**Product**
Six-axis spot-welding robot arm, 180 kg, with a spring-return dress pack.

**Who needs it and why**
- Car-body plants that hang heavy weld guns on floor-mounted robots.
- Loose hoses snag and wear, and stop the line.

**Goals**
- Payload 180 kg, with its centre of gravity up to 200 mm ahead of the tool face and 150 mm to the side.
- Reach of at least 2.4 m from the base axis to the wrist centre.
- Speeds: base, shoulder and elbow 100°/s; first two wrist axes 150°/s; tool axis 220°/s.
- Ranges: base ±160°; lower arm 55° back and 70° forward; wrist tilt ±115° undressed. State what the dress pack takes away.
- Repeatability ±0.3 mm.

**Constraints**
- At most 1,100 kg with dress pack, for the plants' hoists.
- The feet stand on a 700 mm square floor plate, with M20 bolts.
- Tool pattern ISO 9409-1-125-6-M10.
- Seven process lines of 12 mm (three weld cables, two water, one air, one bus) in the plants' stock conduit: 82 mm outside, 68 mm bore.
- Lines can be replaced without opening a gear room.
- Runs from our 400 V, six-axis cabinet, with 24 V for brakes.
- Weld spatter and dripping cooling water.

**Safety**
- Holds its load when power fails.
- If control of the base axis fails at full speed, payload and reach, a mechanical stop must end the swing.

**Business**
- 600 a year.
- Works cost aim: €30,000, without cabinet.
- We have a robot builder's usual works: sheet metal, machining, grinding, gear cutting, welding, paint and assembly. Outside we use forges, foundries, die casters, extruders, moulders, heat treaters and makers of drives.

---

## What 180 kg does to each joint

The gun weighs 1,766 N. Its centre of gravity lies 220 + 200 = 420 mm ahead of the wrist centre and 150 mm aside, so 446 mm from the tilt axis. Link weights are estimates.

| Axis | Worst static load, kN·m | Drive, rated / peak | Total ratio | Top speed |
|---|---|---|---|---|
| J1 | none (vertical) | 3.1 / 7.8 | 81 × 80/36 = 180 | 120°/s |
| J2 | about 4.9, balanced | 4.8 / 12.25 | 201 | 115°/s |
| J3 | 3.0 gun + 1.3 links | 4.8 / 12.25 | 201 | 119°/s |
| J4, J5 | 0.79 gun + 0.06 hand | 1.18 / 3.06 | 67 × 62/38 = 109; J5 68 × 62/38 = 111 | 185, 175°/s |
| J6 | 0.27 | 0.6 / 1.5 | 49 × 62/38 = 80 | 265°/s |

The fastest motor turns at 119/6 × 201 = 3,990 rpm, inside its 4,000. Two motor types serve six axes (5.9 kW for J1 to J3, 2.8 kW for the wrist), which helps the cost aim. Only J2's has a stronger brake, of 75 N·m where J1 and J3 have 50.

A lower arm of 1,100 mm and a forearm of 1,250 mm, set 210 mm above the elbow, give the reach. The shoulder stands 320 mm ahead of the base axis. At 80° of lean the wrist centre is 320 + 1,083 + 1,267 = 2,670 mm out.

## Three choices that shape the arm

| Question | Chosen | Alternative | Why it loses |
|---|---|---|---|
| Weight on J2 | Gas spring | Counterweight | 7.2 kN·m at a 0.6 m lever needs 1,220 kg, more than the whole robot may weigh |
| | | Drive alone | About 10 kN·m at full lean; the motor's rated 28 N·m × 201 gives 5.6 |
| Wrist motors | Behind the elbow, with three nested shafts | On the wrist | 30 kg at 1.25 m adds 0.37 kN·m to J3 and more to J2, which has nothing spare |
| Process hose | Over the forearm | Through it | The 40 mm shaft leaves a 38 mm ring in the 116 mm bore; the hose is 82 |

## Balancing the shoulder

The spring's line passes through the J2 axis when the arm is upright, so leaning either way compresses it. It pushes from 455 mm behind the axis on a pin 197 mm ahead. At 80° it is 126 mm shorter and pushes 43 kN at a 168 mm lever: 7.2 kN·m.

The hard place is mid-lean. At 40° with the forearm level, the gun gives 4.2 kN·m and the links about 4.0. The spring returns 36 kN × 93 mm = 3.3. The remaining 4.9 slightly exceeds the drive's continuous rating.

Spring and lower arm both stand to the right of the J2 reducer. The spring tilts its bearing by 43 kN × 177 mm = 7.6 kN·m, and J1's peak torque adds an estimated 6.6. J2 therefore takes a 395 mm reducer rated for 15 kN·m of tilt. The sum, 14.2, leaves only 5% on an estimate, so J1's share must be worked out from the links' masses before release. J3's 325 mm unit, rated 11, would be overloaded here.

## Spur teeth that need no grinding

The spur gears sit ahead of the reducers, which divide their backlash. At J1, 0.24 mm on a 100 mm radius, divided by 81, is 0.09 mm at the tool face 2.89 m out. Teeth can therefore be finish-hobbed in tempered 42CrMo4 and nitrocarburised. Case-hardened, ground teeth would carry more, but add an operation that the cost aim doesn't favour.

Bevel pairs turn the J5 and J6 drives round the wrist. They are small and highly loaded, so they are case-hardened; their splines stay soft and tough. The three long shafts are each bonded at one end and slide on a spline at the other, so the aluminium forearm can grow and the wrist can come off.

The hand is a fork, held by the J5 reducer on one side and a trunnion bearing on the other.

## Stopping a runaway base

At 120°/s and full reach, about 3,000 kg·m² holds ½ × 3,000 × 2.09² = 6.6 kJ. A slider in a curved trough at the back of the base lets J1 turn past half a turn each way, then brings a steel tube against the trough's end at 181°. The tube bears the drive's peak of 7.8 kN·m / 0.285 m = 27 kN. In a crash it should fold at about 110 kN over 46 mm, taking 5.1 kJ. The brake and the arm's wind-up take the rest, but a stop mustn't count on the brake. The drive may also still be pushing with its 27 kN, which adds 1.2 kJ over those 46 mm. Longer tubes must stop both at no more than 90 kN, which alone just keeps J2's bearing within its momentary 30 kN·m, so they fold over at least 6.6 kJ / (90 − 27) kN = 105 mm; their trough grows out above the rear floor bolts and must leave these and the lifting eyes within reach. But J1's brake, closing too, adds 50 N·m × 180 = 9 kN·m and tilts that bearing by (90 × 0.285 + 9) × 6.6 / 7.8 + 7.6 = 37 kN·m, so J2 needs a reducer whose maker allows that once.

## Pieces and how they are made

| Pieces | Material | Process | What it asks |
|---|---|---|---|
| Base, turret, lower arm, elbow, wrist body, tilting housing | Ductile iron | Sand casting, milling | Draft, 3 mm stock, rounded loaded corners |
| Forearm, wrist dome | A356 | Sand casting, turning | Forearm's flange threads three diameters deep |
| Gear, cheek and battery covers | 6061-T6 | Milling | Open pockets |
| Spur gears, J4 and J5 shafts | 42CrMo4 | Turning, hobbing | Run-out for the hob |
| Bevel gears | 16MnCr5 | Turning, tooth milling | Splines masked from hardening |
| Pins, tool flange | 42CrMo4 | Turning | Round forms |
| Cartridges, cable tube | C45 | Turning | Cartridge bearing seats ground together |
| Boxes; brackets | DC01; S235 | Laser, bending | Bend radii |
| Clamps, retractor shells | PA6-GF30 | Injection moulding | 3 mm walls, draft |
| Wear rings | TPU | Injection moulding | Two like halves |

At 600 a year a sand pattern is shared by enough castings to beat welding, stress-relieving and straightening each link. Iron goes into the most highly stressed links; aluminium keeps the long forearm light.

Motors with brakes and encoders, cycloidal reducers, the gas spring, bearings, seals and sockets are bought.

## Cables through the base, process lines outside

Motor and encoder cables rise through a 95 mm tube in J1, loop to the lower arm and again to the elbow. None passes the wrist. A board in the rear connector box carries the cell that keeps the encoders' turn counts.

The dress pack's spring has a rate of 79,000 × 6⁴ / (8 × 96³ × 26) = 0.56 N/mm. Fitted 193 mm short, it pulls the hose back with 107 N, rising to 330 N over 400 mm. A ball sleeve at the tool lets the hose swivel.

## Building and servicing

1. Lay the stop in the base; fit the J1 reducer, turret, J2 drive, lower arm and elbow.
2. Pin the gas spring empty, with the arm upright, and charge it in place.
3. Add forearm, wrist, shafts, gear cover, motors and hand.
4. Lay the loom in split clamps, then fit boxes and hoses.

The retractor lid, hose clamps and battery cover open without touching a gear room. Four M20 threads in the feet take lifting eyes.

## Check against the brief

- **Payload:** to be tested. Peak torque is at least 2.5 times each axis's static load, but J2 at mid-lean needs about 4.9 kN·m against 4.8 rated, so long holds there may overheat it. The cabinet's program must therefore close J2's brake in long holds, after a time still to be worked out from the motor's heating; this isn't set up yet.
- **Reach:** met, 2.67 m against 2.4.
- **Speeds:** met by gearing; lowest values 115, 175 and 265°/s for the three groups, against 100, 150 and 220.
- **Ranges:** met, ±178°, 65° back, 80° forward and ±128° undressed, against ±160°, 55°, 70° and ±115°. Dressed, J4 and J6 keep about half a turn each way, and J5 tilts fully up only with the hose holder turned aside.
- **Repeatability:** to be tested.
- **Mass:** to be tested. Arms of this class suggest 990 kg with dress pack. The pieces may add up to about 1,065 kg, which is still inside but leaves little to spare, and the longer stop and any larger J2 reducer add to it, so the sum must be redone with both before release, and the first arm weighed.
- **Floor plate:** met; the foot plate is 600 × 604 mm, with holes for eight M20 bolts. The connector box overhangs the plate's rear edge.
- **Tool pattern, conduit and seven lines:** met; six M10 threads on a 125 mm circle, and seven 12 mm lines within a 52 mm circle in the 68 mm bore.
- **Line replacement:** met, though the upper hose is changed together with its lines, which are potted in its end.
- **Cabinet:** voltages met, with 400 V motors and 24 V brakes. Not shown is whether it gives J1 to J3 13 A (peak 33) and the wrist axes 7 A (peak 19), and reads their RS-485 encoders; its data must be compared. J2's stronger brake draws an estimated 1.8 A where the others take 1.2, and whether the cabinet's 24 V output can feed it must be checked.
- **Spatter and water:** to be tested.
- **Power failure:** met with the gas spring charged; without its charge, only once J2's stronger brake is confirmed. J2's brake holds 75 N·m × 201 = 15 kN·m, J3's 50 N·m × 201 = 10, J4 and J5 at least 1.7, and J6 1.3. Without gas, J2 carries about 10 at full lean, which a 50 N·m brake would hold with no margin. J2's motor is drawn as long as the other two, and its maker must confirm that the stronger brake fits.
- **Base stop:** not met yet. With the drive still pushing, today's tube falls 6.6 + 1.2 − 5.1 = 2.7 kJ short, and its force tilts the J2 reducer past its momentary rating. The changed stop is to be tested, once J2 has a reducer allowed 37 kN·m. After a crash the tube is renewed and the J2 reducer inspected.
- **Volume:** 600 a year suits the patterns and moulds.
- **Cost:** not costed, so the €30,000 aim is open until bought parts, castings and works hours are summed. Shared motors, hobbed gears and sand castings serve it.

Weak spots still open, each to be settled before release: the trunnion bearing sees up to about 17 kN at J4's peak against a static rating of 17 to 20, so it needs a stronger bearing or a lower J4 peak. The overhung J5 and J6 wheels may reach 690 MPa at the tooth edge against 750; their tilt under load must be worked out, and the teeth crowned if the margin stays so thin. Small voids may remain under the turret's pedestal and in the tilting housing's bridge, where the foundry must plan feeders or chills. All are estimates to be tested.

## Runaway stop: not ready

The model below still has the short tubes and a J2 reducer allowed only 30 kN·m, and both hold up its release.

design.py (build123d, millimetres) builds the pieces and their assembly, and ends with product, the parts list, where each made piece names the folder of its shop programs. Its other words: bodies: what moves as one, the first standing still; joins: how the copies of a body hold; joints: a tree, each at 0 in the pose drawn; after: joints that move first; holds_by: the pair that keeps a setting, or hand, or load; stops: copies that meet at the end of a range; loops: pins that close a linkage; couples: gears, screws, belts and cables; followers: pushed along until they touch; springs: their two ends; cables: drawn only; order: each copy with the way it comes from, and how far; show: about six seconds of the product at work; stands: false if it is held, hung or bolted down; mounted: what a wall, door or bench holds; slack: loose by nature, but captive; pushed: stays until it is moved on; yearly: how many are made in a year; spec: the ratings, loads, sizes and flows of such a product; drives: what moves each axis; tools: tool points with their payload; harnesses: wires and cables with their ends, holds and runs, cut to length. Part 1 of 5:

FILE: design.py
"""Six-axis spot-welding arm, 180 kg payload, with a spring-return dress pack.

Every link has x forward, y to the arm's left and z up; FLOOR turns that into the product's frame.
Outlines across X are (y, z), across Y (x, z) and across Z (x, y); a third number rounds that corner.
Turned sections are (radius, place along the axis).
"""
import math
from collections import namedtuple
from functools import cache
from itertools import pairwise
from types import SimpleNamespace as Sizes

from build123d import *


# Machined features. side: where the tool comes from; level: the finished face along that axis.
Holes = namedtuple("Holes", "name side level spots d depth kind sink", defaults=("drilled", None))  # sink: counterbore (d, depth)
Bore = namedtuple("Bore", "name side level spots d depth cored floor fit", defaults=(0, None, True))  # cored: d before; floor: d left open in it
Land = namedtuple("Land", "name side level spots d inner over", defaults=(0, 4))  # a faced ring
Flat = namedtuple("Flat", "name side level spots size over", defaults=(4,))  # a faced pad


def polar(radius, angle, centre=(0, 0)):
    return (centre[0] + radius * math.cos(math.radians(angle)), centre[1] + radius * math.sin(math.radians(angle)))


def bolt_circle(d, count, first=0, centre=(0, 0)):
    return [polar(d / 2, first + 360 * k / count, centre) for k in range(count)]


def corners(a, b, centre=(0, 0)):
    return [(centre[0] + i * a / 2, centre[1] + j * b / 2) for i, j in ((1, 1), (-1, 1), (-1, -1), (1, -1))]


def about(centre, spots):
    return [(centre[0] + a, centre[1] + b) for a, b in spots]


def both_sides(half):
    return half + [(p[0], -p[1], *p[2:]) for p in reversed(half)]


# ---------------------------------------------------------------- axes
SHOULDER_OUT, SHOULDER_UP, LOWER_ARM, ELBOW_UP, FOREARM, HAND = 320, 600, 1100, 210, 1250, 220
MID = [(0, 0)]
J2_AT, J3_AT, J4_AT = (SHOULDER_OUT, SHOULDER_UP), (0, LOWER_ARM), (0, ELBOW_UP)

# ---------------------------------------------------------------- shop sizes
STOCK, DRAFT, LEAD_IN, FLAT_CORNER, TOOLING = 3, 1, 0.8, 10, 8.5
BEVEL = 1.5  # a rim is cast with a bevel that runs on through the stock, so that its machined face leaves no square edge
BEARING_GRIP, K6, N7 = 0.006, 0.006, 0.02  # a k5 journal is so much over size; a bearing's seat and a cartridge's seat so much under
PITCH = {3: 0.5, 4: 0.7, 5: 0.8, 6: 1, 8: 1.25, 10: 1.5, 12: 1.75, 16: 2, 20: 2.5}
CLEAR = {3: 3.4, 4: 4.5, 5: 5.5, 6: 6.6, 8: 9, 10: 11, 12: 13.5, 16: 17.5, 20: 22}
SINK = {5: (10, 6), 6: (11, 7), 8: (14.5, 9), 10: (17.5, 11), 12: (20, 13), 16: (26, 17)}
CAP_HEAD = {3: (5.5, 2.5), 4: (7, 3), 5: (8.5, 4), 6: (10, 5), 8: (13, 6), 10: (16, 8), 12: (18, 10), 16: (24, 14)}  # ISO 4762: head, key
PAN_HEAD = {2.9: (5.6, 2.2), 4.8: (9.5, 3.6)}
Key = namedtuple("Key", "width height seat length")
KEYS = {22: Key(6, 6, 3.5, 32), 35: Key(10, 8, 5, 56)}  # DIN 6885, by motor shaft
KEY_PLAY = 0.07  # a hub's keyway is broached D10, so that the motor's key slides in unfitted
# Involute splines like DIN 5480's, with full-depth teeth of 25 degrees for its stub teeth of 30; diameters are under the nominal
SPLINE = Sizes(module=0.5, teeth={15: 27, 30: 57, 40: 77}, angle=25, shift=0.3, tip=0.2, root=2.45, minor=2, neck=2.6, run_out=10,
               play=0.04, quenched_play=0.07)  # a mitre gear's hub may leave the quench 0.1 out of round; it is bonded, so its play is not lost motion
BEARINGS = {"3002": (15, 32, 13), "3805": (25, 37, 10), "6002": (15, 32, 9), "6805": (25, 37, 7), "6008": (40, 68, 15), "6010": (50, 80, 16),
            "6817": (85, 110, 13)}
SHIM, SHIMS = 0.5, {15: 21, 40: 50, 42: 52}  # DIN 988: the pack behind each mitre gear is chosen at assembly, to set its backlash
DOWEL = Sizes(d=8, length=16, deep=9, over=0.02)  # ISO 8734
# A pilot or one round dowel centres a piece, and a diamond pin clocks it: relieved toward that centre, it leaves their distance free
DIAMOND = Sizes(head=7.98, land=2.4, relief=30, lead=1)


def bevelled_rim(radius, face, way=1):
    """A casting's section from its side to the stock on a face."""
    return [(radius, face - way * BEVEL), (radius - BEVEL - STOCK, face + way * STOCK)]


def dowel_holes(side, level, spots):
    return Holes("dowels", side, level, spots, DOWEL.d, DOWEL.deep, "reamed")


def zero_seat(axis, side, level, spot, depth=10):
    """One of an axis's two mastering holes: at zero, a gauge's two pins enter it and its fellow on the next link."""
    return Holes(f"J{axis} zero", side, level, [spot], 6, depth, "gauged")


# ---------------------------------------------------------------- bought drives
MAIN_MOTOR = Sizes(square=176, flange=20, notch=30, steps=3, chamfer=14, pilot=(114.3, 3), circle=200, screw=12, shaft=(35, 79), collar=(42, 10),
                   rotor=(96, -170, -30), brake=-190, encoder=-235, end=-276)
WRIST_MOTOR = Sizes(square=126, flange=12, notch=20, steps=1, chamfer=9, pilot=(110, 5), circle=145, screw=8, shaft=(22, 58), collar=(28, 22),
                    rotor=(68, -92, -18), brake=-102, encoder=-126, end=-152)
MOTOR_SOCKET = Sizes(power=(26, 18), signal=(14, 12), inset=22)  # M23 and M12 receptacles (d, height)
J1_SEAT, J1_FLANGE = 100, 187
J1_REDUCER = Sizes(  # hollow cycloidal unit, levels above the floor
    case=[(160.1, 110), (188, 110), (188, 170), (228, 170), (228, J1_FLANGE), (174.9, J1_FLANGE), (174.9, 215), (174, 216), (160.1, 216)],
    carrier=[(56, J1_SEAT), (159, J1_SEAT), (159.9, 101), (159.9, 222), (75.1, 222), (75.1, 145.1), (82.1, 145.1), (82.1, 129.9), (56, 129.9)],
    input=[(56, 130), (82, 130), (82, 145), (75, 145), (75, 235), (56, 235)], o_ring=(350, 203), race=(160, 150))
MAIN_REDUCER = Sizes(  # J3, from the case's mounting face
    flange=30, output=75, motor=-72, land=329, pilot=(284, 42), bolts=bolt_circle(304, 16), hub=250, relief=292,
    case=[(125.1, -40), (141, -40), (141.9, -39), (141.9, 0), (162.5, 0), (162.5, 30), (142, 30), (142, 66), (125.1, 66)],
    carrier=[(25.1, -44), (124.9, -44), (124.9, 74), (124, 75), (25.1, 75)],
    input=[(17.53, -62), (25, -62), (25, 20), (16, 24), (16, 50), (4.5, 50), (4.5, 8), (17.53, 8)], o_ring=(284, -18), race=(125, 10), face_ring="Hub")
# J2 takes the next frame for its bearing's sake: gas spring (7.6) and J1's peak torque (6.6) tilt it by 14.2 kN m at full reach
J2_REDUCER = Sizes(
    flange=30, output=112, motor=-42, land=397, pilot=(350, 17), bolts=bolt_circle(370, 24, 7.5), hub=300, relief=342,
    case=[(150.1, -16), (174, -16), (174.9, -15), (174.9, 0), (197.5, 0), (197.5, 30), (168, 30), (168, 103), (150.1, 103)],
    carrier=[(25.1, -14), (149.9, -14), (149.9, 111), (149, 112), (25.1, 112)], o_ring=(350, -8), race=(150, 45), face_ring="Hub")
WRIST_REDUCER = Sizes(  # J4 and J5
    flange=20, back=-30, output=35,
    case=[(65.1, -26), (82, -26), (82.95, -25), (82.95, 0), (104, 0), (104, 20), (83, 20), (83, 31), (65.1, 31)],
    carrier=[(28.1, -34), (34.5, -34), (34.99, -33.5), (34.99, -30), (64.95, -30), (64.95, 34), (64, 35), (28.1, 35), (28.1, 8.1), (33.1, 8.1), (33.1, -8.1),
             (28.1, -8.1)],
    input=[(21.6, -28), (28, -28), (28, -8), (33, -8), (33, 8), (28, 8), (28, 33), (19, 33), (19, 2), (21, -2), (21, -27.4)],
    o_ring=(166, -12), race=(65, 5), face_ring="Carrier")
HAND_REDUCER = Sizes(  # J6
    flange=18, output=30,
    case=[(52.1, -17), (67, -17), (67.95, -16), (67.95, 0), (82, 0), (82, 18), (68, 18), (68, 25), (52.1, 25)],
    carrier=[(15.1, -17), (52, -17), (52, 29), (51, 30), (0, 30), (0, 10.1), (15.1, 10.1)],
    input=[(0, -18), (15, -18), (15, 10), (0, 10)], stub=-36, o_ring=(136, -8), race=(52, 4))
RACE = Sizes(height=5, width=10, play=0.05)  # each main bearing, drawn as a rib at its race (radius, level)
O_RING = Sizes(cord=3, groove=4, depth=2.4)
SQUEEZED = 0.8  # every O-ring's gland is this share of its cord
O_RINGS = {"Tube": (107.2, 3), "Hub": (81, 3), "Carrier": (75.3, 2), "Dome": (165.4, 3), "Nose": (66.8, 2), "J1 motor": (109, 2.5), "Wrist motor": (105.5, 2),
           "Drain": (8, 2)}
INPUT_SEAL, TUBE_SEAL, J4_SEAL, J5_SEAL, TRUNNION_SEAL = (50, 72, 8), (105, 130, 12), (40, 62, 8), (30, 47, 7), (85, 100, 9)  # DIN 3760
CABLE_CLAMP = Sizes(size=(72, 26), screws=54, lift=29, trunk=38, arm=30)


def clamp_seat(at, tilt=0):
    """A cable clamp's threads in a rear face."""
    return Holes("cable clamp", "-X", at[0], bolt_circle(CABLE_CLAMP.screws, 2, tilt, at[1:]), 6, 14, "tapped")


# ---------------------------------------------------------------- base
BASE = Sizes(
    plate=both_sides([(268, 95, 20), (300, 145, 20), (300, 280), (280, 302), (145, 302, 10), (120, 270, 10), (-120, 270, 10), (-145, 302, 10),
                      (-280, 302), (-300, 280)]), under=10, top=40,
    foot=124, feet=corners(452, 452), side_block=(212, 568, 137), haunch=[(-136, 39), (-104, 76), (104, 76), (136, 39)], haunch_side=268,
    drum=[(0, 40), (239, 40), (238, 108), *bevelled_rim(230.5, 168), (0, 171)], rim=168, swing=239,
    neck=both_sides([(-150, 167), (-293, 167), (-328, 265), (-350, 265)]), neck_top=247, rear=-338,
    well=[(0, 107), (190, 107), (196, 113), (198, 172), (0, 172)],
    vault=[(0, 9), (208, 9), (206, 62), (196, 72), (49.5, 72), (49.5, 108), (0, 108)],
    room=(290, 126, 113), tunnel=(170, 270, -199), side_pocket=(168, 40, 246, 117),  # sizes and middle
    room_wall=[(0, 72), (196, 72), (222, 100), (222, 146), (256, 152), (256, 180), (0, 180)])
# J1's stop trails before the turret's lug in a curved trough behind the drum, until one of its tubes meets the trough's end at 181 degrees either way.
# A tube bears the drive's peak torque (27 kN). In a crash it folds at about 110 kN over 46 mm, and is renewed.
# With the drive still pushing, that falls 2.7 kJ short of stopping the loaded arm: longer tubes and their trough are still to be drawn.
J1_STOP = Sizes(radii=(264, 322), floor=198, top=244, corner=11, play=0.2, headroom=0.5, length=58, travel=10, sill=217, gap=4, channel=540,
                nose=both_sides([polar(r, 176) for r in (235, 280)]), lug=both_sides([polar(r, 5) for r in (226, 260)]))
CRUSH_TUBE = Sizes(d=32, wall=3.5, free=70, seat=6, at=(-285, 25))
STOP_COVER = Sizes(radii=(270, 336), length=320, wall=2, screws=[(-329, 0), *both_sides([polar(329, 156), polar(280, 147)])])
SWING_STOP_CUTS = [Bore("tube seat", side, way * J1_STOP.length / 2, [CRUSH_TUBE.at], CRUSH_TUBE.d + 0.2, CRUSH_TUBE.seat, fit=False)
                   for side, way in (("+Y", 1), ("-Y", -1))]
LIFTING_EYES = corners(516, 516)  # threads for four eye bolts DIN 580 M20 (860 kg each at 45 degrees), which come out once the robot is bolted down
J1_DRAIN, J1_OUTLET = (148, 0), (238.5, 0, 86)  # old grease leaves under the reducer
FLOOR_BOLTS = corners(520, 390) + corners(390, 520)  # for M20
J1_CARRIER_BOLTS = bolt_circle(264, 12, 15)
VAULT_COVER = Sizes(d=466, tail=(296, 290), wall=2, screws=both_sides([polar(223, a) for a in (20, 60, 130)]))
BOX = Sizes(width=516, height=200, depth=115, middle=143, wall=2)
SEAM = 0.1  # both boxes' corners are TIG-welded tight from rim to back; the beads are left out
EDGE_SEAL = Sizes(gap=3, lip=1.5, grip=7)  # on the box's rim; its sponge bulb is squeezed from 4.5 to the gap
BOX_POSTS = corners(400, 170, (0, BOX.middle))
EARTHS_AT, BASE_CLAMP_AT, BASE_CLAMP_TILT = [(180, 170), (180, 110)], (-257, 20, 112), 115
BASE_CUTS = [
    Flat("feet", "-Z", 0, BASE.feet, (140, 140)),
    Holes("vault cover", "-Z", BASE.under, VAULT_COVER.screws, 5, 12, "tapped"),
    Land("rim", "+Z", BASE.rim, MID, 468, 390),
    Land("shelf", "+Z", J1_SEAT + 4, MID, 376, 90),
    Bore("carrier seat", "+Z", J1_SEAT + 4, MID, 320, 4, 90),
    Bore("cable tube flange", "+Z", J1_SEAT, MID, 120, 4, 99, fit=False),
    Bore("cable tube seat", "+Z", J1_SEAT - 4, MID, 105, 18, 99),
    Holes("carrier bolts", "+Z", J1_SEAT, J1_CARRIER_BOLTS, 16, 28, "tapped through"),
    Holes("floor bolts", "+Z", BASE.top, FLOOR_BOLTS, CLEAR[20], BASE.top, "through"),
    Holes("box posts and earth", "-X", BASE.rear, BOX_POSTS + EARTHS_AT, 6, 11, "tapped"),
    Flat("stop cover seat", "+Z", J1_STOP.top, [(-274, 0)], (140, 336)),
    Holes("stop cover", "+Z", J1_STOP.top, STOP_COVER.screws, 5, 12, "tapped"),
    Bore("eye bolt seats", "+Z", BASE.top, LIFTING_EYES, 44, 2, fit=False),
    Holes("eye bolts", "+Z", BASE.top - 2, LIFTING_EYES, 20, BASE.top - 2, "tapped through"),
    Holes("grease outlet", "+X", J1_OUTLET[0], [J1_OUTLET[1:]], 10, 14, "tapped"),
    Holes("grease way", "+X", J1_OUTLET[0], [J1_OUTLET[1:]], 8, J1_OUTLET[0] - J1_DRAIN[0] + 4, "blind"),
    Holes("grease drain", "+Z", J1_SEAT, [J1_DRAIN], 6, J1_SEAT - J1_OUTLET[2], "blind"),
    zero_seat(1, "+X", 233, (0, 150), 12),
    clamp_seat(BASE_CLAMP_AT, BASE_CLAMP_TILT)]
CABLE_TUBE = [(47.5, 80), (49.5, 78), (51.5, 78), (52.52, 80), (52.52, 96.2), (59, 96.2), (59, 99.9), (55.9, 99.9), (55.9, 111), (52.52, 114), (52.52, 346),
              (51.5, 349), (49.5, 349), (47.5, 347)]  # its flange is trapped under the J1 carrier
TUBE_GLAND = 106
BATTERY_COVER = Sizes(size=(58, 84), at=(-422, 92), height=12, window=(42, 52), screws=70, wall=3, gasket=1)
GASKET_SEATED = 0.85 * BATTERY_COVER.gasket
Socket = namedtuple("Socket", "flange body screws at thickness out inside", defaults=(4, 26, 10))  # sizes 16B and 24B
PANEL_SOCKET, POWER_SOCKET = SOCKETS = Socket((113, 43), (81, 34), (103, 32), (0, 120)), Socket((140, 43), (108, 34), (130, 32), (0, 205))
CLINCH_NUT, BOX_EARTH_AT = Sizes(hole=5.4, shank=1.4, d=7.9, height=2), (130, 205)
BATTERY_COVER_CUTS = [Holes("screws", "-Z", 0, bolt_circle(BATTERY_COVER.screws, 2, 90), CLEAR[4], BATTERY_COVER.height, "through")]
PANEL_SOCKET_SCREWS = [p for socket in SOCKETS for p in corners(*socket.screws, socket.at)]
BOX_BACK = BASE.rear - EDGE_SEAL.gap - BOX.depth
BOX_POST = BASE.rear - BOX_BACK - BOX.wall
BOARD = Sizes(size=(140, 90), at=(-172, 120), holes=(130, 80), lift=12, post=4.2, thickness=1.6,
              cell=(-58, -20), pegs=[(2.75, 6), (49.23, -6)], peg=2.64)

# ---------------------------------------------------------------- gears
Gear = namedtuple("Gear", "module teeth face bore section backlash", defaults=[0.07])  # backlash: what each gear of a pair is thinned by
# The spur gears' flanks see 460 MPa at peak, and tempered 42CrMo4 bears 750. No quench follows their last cut: they are finish-hobbed
# on their ground seats and sent out to be nitrocarburised against scuffing, in place of case-hardened and ground teeth
CENTRE_GEAR = Gear(2.5, 80, (0, 25), None, [(56, 3), (75.01, 3), (75.01, 0.8), (75.8, 0), (102.5, 0), (102.5, 25), (56, 25)], 0.16)
J1_PINION = Gear(2.5, 36, (75, 105), 35, [(18.3, 0), (27, 0), (28, 1), (28, 73), (30, 75), (47.5, 75), (47.5, 105), (23.5, 105), (23.5, 91), (17.505, 91), (17.505, 0.8)], 0.08)
WRIST_PINION = Gear(2, 38, (20, 38), 22, [(11.6, 0), (19, 0), (20, 1), (20, 19), (21, 20), (40, 20), (40, 38), (11.6, 38), (11.005, 37.4), (11.005, 0.6)])
J4_PINION = Gear(2, 38, (61, 79), 22, [(11.6, 0), (19, 0), (20, 1), (20, 60), (21, 61), (40, 61), (40, 79), (15, 79), (15, 67), (11.005, 67), (11.005, 0.6)])
END_WASHERS = {35: (9, 45, 5), 22: (9, 28, 3), 15: (5.5, 22, 2)}  # bore, outside, thickness: a screw draws each pinion against its shaft's shoulder


def spline_end(d, end, way=1):
    """The chamfered end of a shaft that is to be splined, from its side to its face."""
    tip = (d - SPLINE.tip) / 2
    return [(tip, end - way * LEAD_IN), (tip - LEAD_IN, end)]


def spline_bore(d, far, near):
    """The chamfered bore of a hub that is to be broached."""
    r = (d - SPLINE.minor) / 2
    return [(r + LEAD_IN, far), (r, far - LEAD_IN), (r, near + LEAD_IN), (r + LEAD_IN, near)]


def hub_gear(teeth, spline, hub, shoulder, length, rest):
    """A module 2 wheel, 16 wide, with a bearing journal on its hub; rest: the section from the hub's end round to the plain face."""
    tip, h = teeth + 2, (hub + BEARING_GRIP) / 2
    return Gear(2, teeth, (0, 16), spline, [(tip, 0), (tip, 16), (h + 1.8, 16), (h + 1.8, shoulder), (h, shoulder), (h, length - 0.6), (h - 0.6, length), *rest])


THRUST_WASHER, J6_STUB = (32, 54, 1.5), Sizes(boss=-2, pilot=-3.5, neck=-12, end=-46)  # the washer keeps the J5 and J6 wheels on their bearings
J4_GEAR = hub_gear(62, 40, 50, 26, 47, [*spline_bore(40, 47, J5_SEAL[2]), (J5_SEAL[1] / 2, J5_SEAL[2]), (J5_SEAL[1] / 2, 0.5), (J5_SEAL[1] / 2 + 0.5, 0)])
J4_GEAR_CUTS = [Holes("windows for the circlip pliers", "-Z", 0, bolt_circle(82, 2), 25, 16, "through")]
J5_GEAR = hub_gear(62, 30, 40, 20, 35, spline_bore(30, 35, 0))
# J6's long tube is too slender to hold its wheel square to the pinion, so this wheel runs in a double-row bearing
J6_GEAR = hub_gear(62, None, 25, 19, 29, [(0, 29), (0, J6_STUB.end), *spline_end(15, J6_STUB.end, -1)[::-1], (7.4, J6_STUB.neck), (10, J6_STUB.neck),
                                          (10, J6_STUB.pilot), (15.95, J6_STUB.pilot), (15.95, J6_STUB.boss), (27, J6_STUB.boss), (27, 0)])
CHEEK_GEAR = hub_gear(53, 15, 25, 19, 26, [*spline_bore(15, 26, -3), (10.5, -3), (10.5, 0)])
# case: teeth and journals are carburised up to this level; the splines beyond it are stopped off, and stay tough.
# dish: how far the front cone runs on past the roots. topped: what is turned off the tips at toe and heel, so that the small pair passes the large.
Mitre = namedtuple("Mitre", "module teeth face hub body bore case dish topped", defaults=[0, (0.3, 0.7)])
SMALL_SEAT, SMALL_JOURNAL, LARGE_JOURNAL = (BEARINGS["6002"][1] - K6) / 2, (15 + BEARING_GRIP) / 2, (40 + BEARING_GRIP) / 2
STEM_BEARINGS, SLEEVE_BEARINGS, BEARINGS_END = (28, 77), (35, 71), 86  # the stems' and the 6008s' near faces, and both pairs' far face
STEM_PAIR = ("3002", "6002")  # the double-row bearing close behind the teeth takes 1.1 kN at rated torque and 2.8 at peak; C is 8.6 and C0 5.4
STEM, SLEEVE = Sizes(shoulder=STEM_BEARINGS[0] - SHIM, clip=115.05, end=117.5), Sizes(shoulder=SLEEVE_BEARINGS[0] - SHIM, spline=132, end=160)
J5_INPUT = Sizes(shoulder=64 - SHIM, pilot=21.008, neck=86, end=125)
J6_SHOULDER = 36 - SHIM
SMALL_MITRE = Mitre(2.75, 16, 10, 13, [(13, J6_SHOULDER - 1), (12, J6_SHOULDER), *spline_bore(15, J6_SHOULDER, 0)[:2], (6.5, 26.5), (7.75, 25.25)], 7.75, 25.25)
MITRE_SHAFT = Mitre(2.75, 16, 10, 10.5, [(10.5, STEM.shoulder), (SMALL_JOURNAL, STEM.shoulder), (SMALL_JOURNAL, 90), (7.4, 91),
                                       *spline_end(15, STEM.end), (0, STEM.end)], 0, 91)
LARGE_MITRE = Mitre(2.5, 24, 10, 25, [  # J5's pinion is a sleeve: it runs in two 6008s, and J6's first pinion runs inside it
    (25, SLEEVE.shoulder), (LARGE_JOURNAL, SLEEVE.shoulder), (LARGE_JOURNAL, 91), (19.5, 92), (19.5, SLEEVE.end - 1), (18.5, SLEEVE.end),
    *spline_bore(30, SLEEVE.end, 0)[:2], (14, SLEEVE.spline), (15.1, SLEEVE.spline - 1.1), (15.1, BEARINGS_END), (SMALL_SEAT, BEARINGS_END),
    (SMALL_SEAT, STEM_BEARINGS[0] + 0.5)], 16.5, 100, 3, (2.1, 0.7))
J5_INPUT_SHAFT = Mitre(2.5, 24, 10, 25, [(25, J5_INPUT.shoulder), (J5_INPUT.pilot, J5_INPUT.shoulder), (J5_INPUT.pilot, J5_INPUT.neck - 1.1), (19.9, J5_INPUT.neck),
                                         *spline_end(40, J5_INPUT.end), (0, J5_INPUT.end)], 0, 91)
MITRE_BACKLASH, MITRE_FLANK = 0.07, (-1.25, -0.8, -0.5, -0.2, 0.1, 0.45, 0.8, 1.2)
CENTRE_GEAR_BOLTS, CENTRE_GEAR_LEVEL = bolt_circle(131, 6), 232
CENTRE_GEAR_CUTS = [Holes("screws", "+Z", 25, CENTRE_GEAR_BOLTS, CLEAR[8], 22, "through", SINK[8])]
J1_MOTOR_ANGLE = 120
J1_MOTOR_AT = polar(CENTRE_GEAR.module * (CENTRE_GEAR.teeth + J1_PINION.teeth) / 2, J1_MOTOR_ANGLE)
WRIST_MOTOR_ANGLES = {4: -35, 5: 47, 6: 133}
WRIST_MOTORS_AT = {j: polar(J4_GEAR.teeth + J4_PINION.teeth, a, J4_AT) for j, a in WRIST_MOTOR_ANGLES.items()}
CROSS_AT = (CHEEK_GEAR.module * CHEEK_GEAR.teeth, 0)
RATIO = {1: 81, 2: 201, 3: 201, 4: 67, 5: 67, 6: 49}  # of the reducers

# ---------------------------------------------------------------- gas spring
BALANCER = Sizes(plane=-255, angle=21, crank=197, anchor=455, pin=35, eye=(80, 42), neck=38, barrel=(94, 255, 490), guide=28, rod=56, piston=80, collar=(94, 75, 95))
# Its stroke lasts to 91 degrees of J2, past the 87 at which the stop pad would be crushed flat.
CRANK_AT = polar(BALANCER.crank, BALANCER.angle)
ANCHOR_AT = polar(-BALANCER.anchor, BALANCER.angle, J2_AT)
BELLOWS = Sizes(start=75, cuff=16, folds=8, pitch=23, grip=45.9, root=47.2, crest=55, wall=2)
CRANK_PIN = Sizes(head=(90, 26), length=100, screws=bolt_circle(64, 2, 90))
ANCHOR_PIN = Sizes(head=(62, 10), length=96, screws=bolt_circle(48, 2, 0))

# ---------------------------------------------------------------- dress pack
HOSE_D, HOSE_BORE = 82, 68
VALLEY = Sizes(depth=3, floor=2.7, flare=1, seat=(9, 18, 27, 36))  # the corrugation, drawn only where a rib lies in it
SEAT_FACE, RING_GAP, HEAD_ROOM = 32, 0.2, 38
Clamp = namedtuple("Clamp", "bore width rim foot screws ribs webs gap", defaults=[(), RING_GAP])  # webs cross the ribs; gap: from each half to the split
CLAMP_SCREWS = 104
HOSE_CLAMP = Clamp(HOSE_D, 40, 54, 55, tuple(both_sides([(0, CLAMP_SCREWS / 2)])), (-17, 0, 17))
GUIDE, GUIDE_POSTS = Clamp(116, 40, 70, 72, tuple(both_sides([(0, 69)])), (-14, 0, 14), (-40, -20, 0, 20, 40)), corners(28, 40)  # the hose slides and tilts in this ring
HOLDER = Clamp(104, 70, 74, 62, tuple(corners(42, 126)), (-32, -21, -7, 7, 21, 32), (-40, -20, 0, 20, 40), 0)  # its halves close face to face, so the ball keeps its play
MOULDED = Sizes(wall=3, rib=2.6, boss=13, cap_boss=12, pilot=13, split=0.5, draft=1, rib_draft=0.6, corner=1.3, root=0.8)  # inside radii of walls and of small ribs
WEAR_RING = Sizes(length=50, crown=50, lip=44, screw=(0, 45.5), seat=5, pilot=9.5, spots=(1200, 1337, 1473, 1610),
                  hollow=[(40, 3), (46.4, 3.6), (45, 13), (42.6, 20), (40, 21)])
SPRING_SEAT = Sizes(screw=(16, 50), seat=3.2, pilot=11, boss=6.6, ears=(26, 126), section=[
    (41, -0.6), (57.7, 0.3), (57.7, 2), (44, 2.7, MOULDED.corner), (44, 28.7, MOULDED.corner), (57.7, 29.4), (57.7, 31.3),
    (44.3, 32, MOULDED.root), (43.6, 45.6), (41, 46)])
SPRING = Sizes(wire=6, outer=102, coils=26, free=900, stroke=400)
Step = namedtuple("Step", "foot rise shelf clamp screws guide", defaults=[False])  # Z brackets: the web stands at 0, the foot lies toward -x
STEP = Sizes(width=120, wall=5, radius=5, corner=6)
TAIL_STEP = Step(42, 80, 102, 75, [(-28, -12), (-28, 44)])
LOW_STEP = Step(55, 36, 88, 65, [(-36, 38), (-36, -38)])
HIGH_STEP = Step(46, 68, 58, 35, [(-30, 38), (-30, -38)], True)
TAIL_STEP_AT, LOW_STEP_AT, HIGH_STEP_AT, TAIL_ANGLE = (-230, -28, 285), (40, -310, 435), (40, -331, 872), 210
TAIL_SCREWS = [polar(y, TAIL_ANGLE + 90, polar(x, TAIL_ANGLE, TAIL_STEP_AT)) for x, y in TAIL_STEP.screws]
SIDE_CLAMP_AT, SIDE_CLAMP_TILT = (-150, 345), 8
RETRACTOR = Sizes(  # x from the J1 axis, z from the barrel's axis
    level=2198, rear=-14, front=768, radius=61, loop=135, half=54, margin=52, round=50, notch=(118, 215), wall=3,
    collar=(67, 743, 763), inlet=(43, 200, 280), inlet_collar=(49, 247), stand=68, lug=18, boss=11.5, post=14.5, tab=24,
    ridge=(10, 720, 30, 66), latches=(335, 690), latch=(56, 30, 72), latch_out=33, seam=(134, 7), stop=4,
    beads=(-9, 737), bead=(4, 1.5), thumb=(30, 14, 1), block=(60, 30, 22), block_at=(-139, -17),
    feet=corners(290, 144, (510, 0)),
    lugs={(0, -70): 90, (-139, -17): 50, (-201, 196): -18, (40, 330): -90, (179, 135): 180, (262, 212): 90, (262, 328): -90,
          (726, 70): -90, (726, -70): 90})  # place: the way to the shell
TRUMPET = [(41.3, 730), (42, 729), (57.5, 729), (57.5, 746.3), (63.6, 746.3), (63.6, 759.7), (57.8, 759.7), (57.8, 836), (56, 843), (53, 845), (50, 843),
           (45, 825), (42.2, 805), (41.3, 785)]
UPPER_HOSE = Sizes(start=-10.4, sag_from=810, sag_to=1165, sag=27, end=1640)
SPRING_ENDS = (UPPER_HOSE.start + SEAT_FACE, TRUMPET[1][1])
STROKE_END = UPPER_HOSE.start + SPRING_SEAT.screw[0] + SPRING_SEAT.ears[0] / 2 + SPRING.stroke
INSERT = Sizes(d=HOSE_BORE + 2.5, thickness=16, holes=MID + bolt_circle(40, 6), hole=12)
INLET_SLEEVE = [(34, 270), (31, 270), (31, 238), (40, 238), (40, 250.3), (45.7, 250.3), (45.7, 273.7), (40, 273.7), (40, 285), (39, 286), (34, 286)]
BRIDGE = Sizes(wall=6, width=100, floor=(120, 344), top=(25, 350), webs=(122, 242), ear=(30, 164), front=(160, 129), front_at=(65, 359.5),
               clamp=(8, 366), tilt=12, screws=corners(36, 44, (168, 0)), spare=corners(70, 80, (203, 0)))  # x and z from the J3 axis
BRIDGE_TOP = RETRACTOR.level - RETRACTOR.stand - SHOULDER_UP - LOWER_ARM
BRIDGE_FEET = [(x - SHOULDER_OUT, y) for x, y in RETRACTOR.feet]
BRIDGE_CLAMP_SCREWS = bolt_circle(CLAMP_SCREWS, 2, 90 + BRIDGE.tilt, BRIDGE.clamp)
COLLAR = Sizes(bore=144, outer=168, thickness=20, back=199, lug=(102, 15), screw=94, root=5.5, arm=[(52, 60), (20, 104, 50), (15, 150)], tilt=18)
COLLAR_SCREWS = [(side * COLLAR.screw, COLLAR.thickness / 2) for side in (1, -1)]
COLLAR_ARM_CUTS = [Holes("pinch screws", "-Y", MOULDED.split, COLLAR_SCREWS, 6, 14.5, "tapped through")]
COLLAR_STRAP_CUTS = [Holes("pinch screws", "-Y", MOULDED.split, COLLAR_SCREWS, CLEAR[6], 14.5, "through")]
ROD = Sizes(d=20, length=278, bevel=5)  # bevelled for the weld to the collar arm
ROD_SECTION = [(0, 0), (ROD.d / 2 - ROD.bevel, 0), (ROD.d / 2, ROD.bevel), (ROD.d / 2, ROD.length - 2), (ROD.d / 2 - 2, ROD.length), (0, ROD.length)]
SADDLE = Sizes(plate=(66, 140, 8), boss=(60, 36), rod=81, cap=20, screws=[(17, 0), (-17, 0)], height=250)
SADDLE_CUTS = [Holes("holder screws", "-Z", HOLDER.foot, HOLDER.screws, CLEAR[6], SADDLE.plate[2], "through"),
               Holes("pinch screws", "-Z", HOLDER.foot, SADDLE.screws, 8, 18.5, "tapped through")]
ROD_CAP_CUTS = [Holes("pinch screws", "+Z", SADDLE.rod + SADDLE.cap, SADDLE.screws, CLEAR[8], 19.5, "through")]
BALL = Sizes(d=114, play=1.2, ends=(-50, 46), ribs=(-45, -36, -27, -18), walls=((16.5, 31), (26, 34), (35.5, 31)), hose=-10, relief=18,  # walls: place, radius
             screw=(0, 46.5), seat=3.2, pilot=11, bosses=(10, 7), well=4.4, rib=1.6)  # the hose's end swivels and turns in the holder
PEG = Sizes(d=4.8, height=5, inlet=262)  # a moulded peg keeps the inlet sleeve from turning
INLET_PEG_HOLE = [Holes("peg hole", "-Y", -INLET_SLEEVE[5][0], [(0, PEG.inlet)], 5, 16, "through")]

# ---------------------------------------------------------------- turret
J2_FACE = -28
J2_MOTOR_FACE = J2_FACE - J2_REDUCER.motor
TURRET = Sizes(
    skirt=[(0, 184), (228, 184), (230, 255), (228, 285), (172, 285), (170, 312), (160, 313), (140, 345), (76, 345), (74, 348), (0, 348)],
    room=[(0, 183), (172, 183), (172, 226), (186, 244), (186, 260), (152, 266), (150, 295), (125, 322), (52, 322), (52, 349), (0, 349)],
    parting=255, deck=285, top=345, screw_seat=217, niche=(52, 446, 240),
    pinion_room=[(0, 222), (50, 222), (50, 246), (56, 254), (56, 318), (52, 322), (52, 349), (0, 349)],
    platform=[(165, -90), (101, -233, 40), (96, -308, 6), (-222, -308, 6), (-226, 0, 6), (0, 0)],
    dog=[(90, -300), (170, -300), (160, -140), (90, -140)], dog_top=270,
    lip=(472, (16, 20)), ribs=(20, [polar(172, a) for a in (-28, -38, -48)]), rib_top=322,
    clevis=[(-215, 280), (-215, 440, 4), (-178, 440), (-178, 480, 6), (-80, 480, 6), (-60, 460, 6), (-48, 310, 50), (40, 280)],
    clevis_sides=(-308, -212), clevis_gap=(46, 375),
    drum=(J2_REDUCER.land + 2 * BEVEL, 65), motor_recess=356, flange_room=412,
    pedestal=[(70, 280), (70, 772, 10), (130, 801, 20), (165, 801, 4), (187, 761), (456, 454), (330, 335), (246, 262), (200, 262), (200, 280)], pedestal_side=-38,
    pedestal_room=[(96, 372, 20), (96, 520, 12), (124, 520, 12), (186, 428, 120), (334, 392, 12), (234, 306, 24), (192, 306, 20), (148, 372, 20)],
    pedestal_wall=26, core_windows=(40, [(124, 440), (206, 376)]), spine_pocket=[(92, 560, 12), (92, 744, 12), (156, 744, 8), (175, 690), (160, 600), (165, 560)],
    spine_floor=8,
    haunch=[(-70, 270), (-70, 285), (-38, 285, 30), (-38, 330), (65, 330), (65, 285, 26), (93, 285), (93, 270)],
    clevis_pocket=(122, 66, (-132, 320), 24),
    web=[(160, -60), (45, -90), (-146, -116), (-149, -88), (42, -62), (110, -34), (160, -34)],
    web_side=[(-150, 280), (-150, 478), (-115, 545, 200), (-62, 602, 40), (45, 552), (160, 490), (160, 280)],
    stop=[(455, 500), (503, 419, 4), (380, 402), (380, 500)], stop_sides=(-38, 28),
    beak=[(505, 570), (530, 522, 4), (434, 425), (430, 520)], beak_side=45)
J1_CASE_BOLTS = bolt_circle(424, 18, 10)[1:-1]
J1_MOTOR_BOLTS = bolt_circle(MAIN_MOTOR.circle, 4, J1_MOTOR_ANGLE + 45, J1_MOTOR_AT)
MAIN_OUTPUT_BOLTS = bolt_circle(204, 16)
TUBE_SEAL_LEVEL, J2_ZERO = 338, 8
SPINE_CLAMP_AT, TURRET_EARTH_AT = (70, 0, 748), (52, 725)
J1_NIPPLE, J2_NIPPLE, J3_NIPPLE = polar(100, 195), polar(125, 90, J2_AT), polar(125, 270)


def reducer_seat(unit, face, centre):
    """What J2 and J3 need in their housings: the reducer's seat on the right, the motor's on the left."""
    motor = face - unit.motor
    return [
        Land("reducer face", "-Y", face, [centre], unit.land + 10, unit.pilot[0] - 14),
        Bore("reducer seat", "-Y", face, [centre], *unit.pilot, unit.pilot[0] - 2 * STOCK),
        Holes("reducer bolts", "-Y", face, about(centre, unit.bolts), 12, 24, "tapped"),
        Flat("motor face", "+Y", motor, [centre], (182, 182)),
        Bore("motor pilot", "+Y", motor, [centre], MAIN_MOTOR.pilot[0], 5, 54),
        Bore("oil seal seat", "+Y", motor - 5, [centre], INPUT_SEAL[1], 15, 54),
        Holes("motor bolts", "+Y", motor, bolt_circle(MAIN_MOTOR.circle, 4, 45, centre), 12, 24, "tapped through")]


TURRET_CUTS = [
    Land("J1 face", "-Z", J1_FLANGE, MID, 470, 336),
    Bore("J1 pilot", "-Z", J1_FLANGE, MID, 350, 31, 344),
    Holes("J1 bolts", "-Z", J1_FLANGE, J1_CASE_BOLTS, CLEAR[12], 33, "through"),
    Holes("J1 bolt seats", "+Z", TURRET.top + STOCK, J1_CASE_BOLTS, 22, TURRET.top + STOCK - TURRET.screw_seat, "flat"),
    Land("J1 motor face", "+Z", TURRET.top, [J1_MOTOR_AT], 244, 100),
    Bore("J1 motor pilot", "+Z", TURRET.top, [J1_MOTOR_AT], MAIN_MOTOR.pilot[0], 5, 104),
    Holes("outer J1 motor bolts", "+Z", TURRET.top, J1_MOTOR_BOLTS[::3], 12, 23, "tapped"),
    Holes("inner J1 motor bolts", "+Z", TURRET.top, J1_MOTOR_BOLTS[1:3], 12, 23, "tapped through"),
    Holes("J1 grease port", "+Z", TURRET.top, [J1_NIPPLE], 10, 23, "tapped through"),
    Land("tail bracket seats", "+Z", TURRET.deck, TAIL_SCREWS, 30),
    Holes("tail bracket", "+Z", TURRET.deck, TAIL_SCREWS, 8, 16, "tapped"),
    Bore("tube seal seat", "-Z", 322, MID, TUBE_SEAL[1], 16, 104),
    Bore("tube passage", "-Z", TUBE_SEAL_LEVEL, MID, 110, 11, 104, fit=False),
    *reducer_seat(J2_REDUCER, J2_FACE, J2_AT),
    Holes("J2 grease port", "+Y", J2_MOTOR_FACE, [J2_NIPPLE], 10, 24, "tapped through"),
    Land("anchor face", "-Y", TURRET.clevis_sides[0], [ANCHOR_AT], 72),
    Bore("anchor pin", "-Y", TURRET.clevis_sides[0], [ANCHOR_AT], BALANCER.pin, 97),
    Holes("anchor pin screws", "-Y", TURRET.clevis_sides[0], about(ANCHOR_AT, ANCHOR_PIN.screws), 6, 15, "tapped"),
    Holes("hose clamp", "-Y", TURRET.clevis_sides[0], bolt_circle(CLAMP_SCREWS, 2, 90 + SIDE_CLAMP_TILT, SIDE_CLAMP_AT), 6, 15, "tapped"),
    Holes("deck tooling holes", "+Z", TURRET.deck, [(-208, -150), (-200, -188), *[polar(247, a) for a in (42, 60, 78)]], TOOLING, 32, "through"),
    Holes("pedestal tooling holes", "+Y", TURRET.spine_floor, [*TURRET.core_windows[1], (108, 680)], TOOLING, 90, "through"),
    zero_seat(1, "+X", 229, (0, 205), 12), zero_seat(2, "+X", SHOULDER_OUT + TURRET.drum[0] / 2 + 1, (-14, SHOULDER_UP + J2_ZERO), 13),
    clamp_seat(SPINE_CLAMP_AT), Holes("earth", "-X", SPINE_CLAMP_AT[0], [TURRET_EARTH_AT], 6, 11, "tapped")]

# ---------------------------------------------------------------- lower arm, from the J2 axis
J3_FACE = -160
J2_OUTPUT, J3_OUTPUT, HUB_WEB = J2_FACE - J2_REDUCER.output, J3_FACE - MAIN_REDUCER.output, 34
ARM = Sizes(
    outer=-345, hubs=(191, 160), wall=14,
    belly=[(216, 100), (221, 200)], front=[(221, 240), (206, 305), (189, 410), (175, 570), (167, 740)],
    rear=[(-110, 930), (-88, 780), (-98, 540), (-135, 250)],
    across=[(-305, -200), (-305, 240), (-345, 730), (-345, 1270), (-222, 1270), (-222, 885), (-175, 872)],
    ledge_root=16,  # a sand casting's loaded inside corner needs a radius
    inner=[(-175, 872), (-172, 766), (-153, 620), (-113, 470), (-73, 371), (-48, 301), (-42, 238)], hub_inner=-61, swing=205,
    core_side=[(199, 120, 12), (202, 200), (189, 305), (172, 410), (158, 570), (145, 1000, 8), (-108, 1000), (-72, 780), (-80, 540), (-116, 250), (-142, 120)],
    core_across=[(-274, 110), (-274, 240), (-314, 730), (-314, 1010), (-236, 1010), (-236, 874), (-189, 860), (-186, 766), (-167, 620), (-128, 470),
                 (-63, 301), (-57, 236), (-75, 220), (-75, 110)],
    core_notch=[(260, 100), (260, 152), (134, 152), (124, 178), (68, 240), (-200, 336), (-200, 100)],
    pocket=[(150, 282, 6), (120, 500), (105, 730), (103, 930, 6), (40, 906), (-22, 903, 6), (-24, 730), (-62, 300, 6)], pocket_depth=17,
    windows=[((46, 784), 70, 70), ((44, 600), 80, 125), ((54, 385), 75, 75)],
    cutaway=[(260, -220), (260, 30), (150, 40), (122, 95), (120, 160, 60), (60, 228, 120), (-200, 320), (-220, -220)], cutaway_floor=-184,
    cove=30,  # between the cutaway's floor and roof, where the arm's rear wall hands its load to the hub
    boss=124, crank_core=-150, slot=[(190, 100), (212, 66), (196, -10), (90, -10), (90, 150)], slot_width=46,
    dish=(340, 296), reducer_room=(346, 286), studs=(105, 200, 285), stud=26,
    mark=(56, 48, 8), crown=(60, 50, 14), crown_at=(20, -248))
# Each of J2's pads lands flat on its face of the turret (inner end, outer end), 2 degrees past the range
J2_STOP = Sizes(faces={1: TURRET.stop[:2], -1: TURRET.pedestal[4:2:-1]}, meets={1: 82, -1: -67}, middle={1: 67, -1: 33}, block=(-50, 28))
J3_STOP = Sizes(faces={1: 295, -1: 250}, inner=168, block=(-224, -172), rib=(174, 208, -214), ends=(17, 58))  # meets 2 degrees past each end of the range
ARM_CLAMP_AT = (-98, -192, 600)
TOOLING_LAND = Sizes(length=72, width=32, rim=6, faces=((-148, -162), (-79, -95)))  # the sloping wall is cast square round its tooling holes
STOP_PAD = Sizes(size=(46, 60, 20), screws=[(0, 16), (0, -16)], thread=12, margin=2)
STOP_PAD_CUTS = [Holes("screws", "+Z", STOP_PAD.size[2], STOP_PAD.screws, 8.7, STOP_PAD.size[2], "through", (14, 14))]
STOP_BUSH = [(3.2, 0), (4.5, 0), (4.5, 6), (6.5, 6), (6.5, 7), (3.2, 7)]

HUB_COVER = Sizes(d=234, wall=2, screws=bolt_circle(108, 3, 290))
HUB_STUDS = [[polar(dish / 2 - 6, angle, centre) for angle in ARM.studs] for dish, centre in zip(ARM.dish, ((0, 0), J3_AT))]
CHEEK_FACE = -305


def hub_seat(unit, face, centre, mouth, cored):
    """A hub of the lower arm, bolted to a reducer's carrier."""
    floor = face - HUB_WEB
    return [
        Bore("reducer relief", "+Y", mouth, [centre], unit.relief, mouth - face - 6, cored, 0, False),
        Bore("carrier seat", "+Y", face + 6, [centre], unit.hub, 6),
        Land("hub floor", "-Y", floor, [centre], 236),
        Holes("carrier bolts", "-Y", floor, about(centre, MAIN_OUTPUT_BOLTS), CLEAR[16], HUB_WEB, "through", SINK[16]),
        Holes("grease port", "-Y", floor, [centre], 10, HUB_WEB, "tapped through"),
        Holes("hub cover", "-Y", floor, about(centre, HUB_COVER.screws), 10, 16, "tapped")]


ARM_CUTS = [
    *hub_seat(J2_REDUCER, J2_OUTPUT, (0, 0), J2_OUTPUT + 10, 0), *hub_seat(MAIN_REDUCER, J3_OUTPUT, J3_AT, -222, ARM.reducer_room[1]),
    *[Holes("stud threads", "-Y", mouth, studs, 8, 16, "tapped") for mouth, studs in zip((ARM.cutaway_floor, ARM.outer), HUB_STUDS)],
    Land("crank face", "-Y", CHEEK_FACE, [CRANK_AT], 100),
    Bore("crank pin", "-Y", CHEEK_FACE, [CRANK_AT], BALANCER.pin, 102, BALANCER.pin - 2 * STOCK),
    Holes("crank pin screws", "-Y", CHEEK_FACE, about(CRANK_AT, CRANK_PIN.screws), 6, 15, "tapped"),
    *[Holes("tooling holes", "+Y", level, bolt_circle(40, 2, 0, window[0]), TOOLING, 45, "through") for window, level in zip(ARM.windows, (-160, -135, -65))],
    Holes("low bracket", "-Y", LOW_STEP_AT[1], [(LOW_STEP_AT[0] + y, LOW_STEP_AT[2] - x) for x, y in LOW_STEP.screws], 8, 20, "tapped through"),
    Holes("high bracket", "-Y", HIGH_STEP_AT[1], [(HIGH_STEP_AT[0] + y, HIGH_STEP_AT[2] + x) for x, y in HIGH_STEP.screws], 8, 18, "tapped through"),
    zero_seat(2, "+X", 204, (-80, J2_ZERO), 16), zero_seat(3, "+Z", LOWER_ARM + ARM.hubs[1] + ARM.crown[2], ARM.crown_at),
    clamp_seat(ARM_CLAMP_AT)]

# ---------------------------------------------------------------- elbow, from the J3 axis
ELBOW = Sizes(
    drum=MAIN_REDUCER.land + 2 * BEVEL, back=106, front=200, top=336, side=58, boss=112,
    block=[(J3_FACE, -97, 6), (58, -97, 6), (58, 92), (140, 92, 30), (140, 250, 20), (122, 280), (-122, 280), (-126, 250, 4), (J3_FACE, 250, 6)],
    gusset=[(20, 150), (84, 200, 40), (84, 250, 6), (110, 250), (110, 100)], gusset_wall=26,
    blend=14,  # of drum and block
    gear_room=134, pinion_room=86, floor=146, deep_floor=189,
    ridge=10,  # radius of the ridges in which these rooms meet
    plug_room=(120, 150, (-20, -6)), plug_floor=122,
    corner_well=[(0, 50), (18, 50, 6), (18, 144, 16), (0, 144)], corner_well_at=(163, -113),  # rises from the plug room, clear of the blend
    wells=(36, [polar(110, a, J4_AT) for a in (170, 198, 237, 263)]), well_floor=164)  # the block stays whole round them
GEAR_COVER = Sizes(back=86, hub=180, screws=[polar(80, a, J4_AT) for a in (6, 90, 185, 215, 245, 275)], dowels=[polar(80, 200, J4_AT), (124, 216)], passage=84,
                   outline=[(-131, 346, 9), (131, 346, 9), (131, 232, 12), (145, 216, 9), (145, 90, 9), (19, 90, 9), (-60, 132, 40), (-92, 190, 30), (-96, 220, 12),
                            (-131, 220, 9)])
FOREARM_BOLTS = [polar(100 if a in WRIST_MOTOR_ANGLES.values() else 102, a) for a in (6, 47, 90, 133, 170, 198, 237, 263, 290)]
FOREARM_BOLT_SEAT, FOREARM_PILOT = 170, 136
FOREARM_DOWELS = [polar(98, a) for a in (68, 218)]  # the spigot leads the forearm onto them, and they set the J4 gears' centres
ELBOW_BOX = Sizes(width=222, height=176, depth=90, middle=(-51, -9), wall=2, ear=(24, 44), ears=(-52, 8))
ELBOW_BOX_FRONT = ELBOW.front + ELBOW_BOX.depth + 1
ELBOW_BOX_SCREWS = [(ELBOW.front - 13, z) for z in ELBOW_BOX.ears]
ELBOW_CLAMP_AT, ELBOW_EARTH_AT = (-130, J3_FACE - MAIN_REDUCER.motor, 60), (-80, 115)
GEAR_LEVEL = {4: 170, 5: 129, 6: 125}  # the wheels' plain faces
GEAR_BEARING = {4: 196, 5: 149, 6: 96}  # their bearings' rear faces
GEAR_NIPPLE, GEAR_OUTLET = polar(50, 230, J4_AT), polar(56, 270, J4_AT)
ELBOW_CUTS = [
    *reducer_seat(MAIN_REDUCER, J3_FACE, (0, 0)),
    Holes("J3 grease port", "+Y", ELBOW_CLAMP_AT[1], [J3_NIPPLE], 10, 24, "tapped through"),
    Land("cable clamp pad", "+Y", ELBOW_CLAMP_AT[1], [ELBOW_CLAMP_AT[::2]], 84),
    Holes("cable clamp", "+Y", ELBOW_CLAMP_AT[1], bolt_circle(CABLE_CLAMP.screws, 2, 0, ELBOW_CLAMP_AT[::2]), 6, 14, "tapped"),
    Holes("earth", "+Y", ELBOW_CLAMP_AT[1], [ELBOW_EARTH_AT], 6, 11, "tapped"),
    Holes("box, right", "-Y", J3_FACE, ELBOW_BOX_SCREWS, 5, 10, "tapped"),
    Holes("box, left", "+Y", ELBOW.side, ELBOW_BOX_SCREWS, 5, 10, "tapped"),
    Land("forearm face", "+X", ELBOW.front, [J4_AT], 244, 124),
    Bore("forearm pilot", "+X", ELBOW.front, [J4_AT], FOREARM_PILOT, 33, 130, 50),
    dowel_holes("+X", ELBOW.front, about(J4_AT, FOREARM_DOWELS)),
    Land("cover face", "-X", ELBOW.back, [J4_AT], GEAR_COVER.hub + 2, ELBOW.gear_room - 4),
    Land("motor bosses", "-X", ELBOW.back, list(WRIST_MOTORS_AT.values()), ELBOW.boss + 2, ELBOW.pinion_room - 4),
    Land("gear room floor", "-X", ELBOW.floor + STOCK, [J4_AT], ELBOW.gear_room - 2, 50),
    Bore("J5 wheel bearing", "-X", ELBOW.floor + STOCK, [J4_AT], 68 - K6, 15, 58),
    Holes("forearm bolts", "-X", ELBOW.back, [(y, z + ELBOW_UP) for y, z in FOREARM_BOLTS], CLEAR[10], ELBOW.front - ELBOW.back, "through"),
    Holes("forearm bolt seats", "-X", ELBOW.back, [(y, z + ELBOW_UP) for y, z in FOREARM_BOLTS], SINK[10][0], FOREARM_BOLT_SEAT - ELBOW.back, "flat"),
    Holes("cover screws", "-X", ELBOW.back, GEAR_COVER.screws, 6, 15, "tapped"),
    dowel_holes("-X", ELBOW.back, GEAR_COVER.dowels), zero_seat(3, "+Z", ELBOW.drum / 2, (ARM.crown_at[0], -108), 12),
    Flat("bridge pad", "+Z", ELBOW.top, [(153, 0)], (150, 112), 5),
    Holes("bridge screws", "+Z", ELBOW.top, BRIDGE.screws, 8, 16, "tapped"),
    Holes("drum tooling holes", "+Y", ELBOW_CLAMP_AT[1], [MAIN_REDUCER.bolts[k] for k in (4, 5, 9, 13)], TOOLING, 75, "through"),
    Holes("floor tooling holes", "-X", ELBOW.back, corners(70, 110, (-15, -6)), TOOLING, ELBOW.plug_floor - ELBOW.back, "through")]
WRIST_MOTOR_BOLTS = [p for at in WRIST_MOTORS_AT.values() for p in bolt_circle(WRIST_MOTOR.circle, 4, 45, at)]
GEAR_COVER_CUTS = [
    Holes("cover screws", "-X", GEAR_COVER.back, GEAR_COVER.screws, CLEAR[6], 20, "through", SINK[6]),
    Holes("motor bolts", "-X", GEAR_COVER.back, WRIST_MOTOR_BOLTS, 8, 20, "tapped through"),
    Holes("grease ports", "-X", GEAR_COVER.back, [GEAR_NIPPLE, GEAR_OUTLET], 10, 20, "tapped through"),
    Bore("pinion passages", "-X", GEAR_COVER.back, list(WRIST_MOTORS_AT.values()), GEAR_COVER.passage, 20.3, fit=False),
    Bore("motor pilots", "-X", GEAR_COVER.back, list(WRIST_MOTORS_AT.values()), WRIST_MOTOR.pilot[0], 6.6, GEAR_COVER.passage),
    Bore("J6 wheel bearing", "+X", ELBOW.back, [J4_AT], BEARINGS["3805"][1] - N7, ELBOW.back - GEAR_BEARING[6]),  # the cover is warmed to go on
    dowel_holes("+X", ELBOW.back, GEAR_COVER.dowels),
    Bore("shaft end relief", "+X", GEAR_BEARING[6], [J4_AT], 32, 4, fit=False)]

# ---------------------------------------------------------------- forearm and shafts, x from the J3 axis
J4_FACE, SPIGOT_END, BULKHEAD = 962, 190, 886
ROOT_FLANGE, J4_FLANGE = 116, 105  # radii
FORE = Sizes(
    outside=[(71, 187), (71, 197), *bevelled_rim(ROOT_FLANGE, ELBOW.front, -1)[::-1], (ROOT_FLANGE, 238, BEVEL), (93, 240), (91, 250), (84, 256), (76, 455),
             (74.5, 456), (71, 905), (78, 920), (103, 923, BEVEL), (103, 942), (J4_FLANGE, 943), *bevelled_rim(J4_FLANGE, J4_FACE)],
    inside=[(80, 965), (80, 936), (64, 930), (58, 905), (56, 890), (40, BULKHEAD), (27, BULKHEAD), (27, 871), (54, 868), (58, 850), (62, 455), (70, 256), (60, 228),
            (35, 222), (35, 187)],  # the bulkhead closes the J4 reducer's grease room
    pads=(435, 637), pad=(26, 100, 91), saddle=[(-28, 95), (-18, 84), (18, 84), (28, 95)], mark=(40, 56, 110), boss=(22, [(878, 0)]), boss_top=88)
WRIST_CASE_BOLTS, WRIST_CARRIER_BOLTS = bolt_circle(188, 12), bolt_circle(100, 12)
SHAFT_SEALS = {4: BULKHEAD - J4_SEAL[2] - 2, 5: GEAR_LEVEL[4]}  # their rear faces
J4_OUTLET, J4_ZERO = (898, 0, -71.5), 16
FOREARM_CUTS = [
    Land("spigot end", "-X", SPIGOT_END, MID, 150, 64),
    Land("root face and spigot", "-X", ELBOW.front, MID, 244, FOREARM_PILOT - 0.16, 14),
    Holes("dowels", "-X", ELBOW.front, FOREARM_DOWELS, DOWEL.d, DOWEL.deep, "gauged"),
    Bore("J4 wheel bearing", "-X", SPIGOT_END, MID, 80 - K6, GEAR_BEARING[4] + BEARINGS["6010"][2] - SPIGOT_END, 70),
    Holes("root bolts", "-X", ELBOW.front, FOREARM_BOLTS, 10, 32, "tapped"),  # threads in the aluminium are engaged three diameters deep
    Land("J4 face", "+X", J4_FACE, MID, 230, 150),
    Bore("J4 reducer seat", "+X", J4_FACE, MID, 166, 32, 160, 120),
    Holes("J4 reducer bolts", "+X", J4_FACE, WRIST_CASE_BOLTS, 8, 27, "tapped"),
    Bore("oil seal seat", "+X", BULKHEAD, MID, J4_SEAL[1], BULKHEAD - SHAFT_SEALS[4], 54),
    Holes("grease outlet", "-Z", J4_OUTLET[2], [J4_OUTLET[:2]], 10, 16, "tapped through"),
    zero_seat(4, "-Y", -FORE.mark[2], (J4_FACE - 19, -J4_ZERO)),
    Flat("equipment pads", "+Z", FORE.pad[2], [(x, 0) for x in FORE.pads], (44, 120)),
    Holes("equipment holes", "+Z", FORE.pad[2], [(x, y) for x in FORE.pads for y in (-38, 38)], 8, 14, "tapped")]
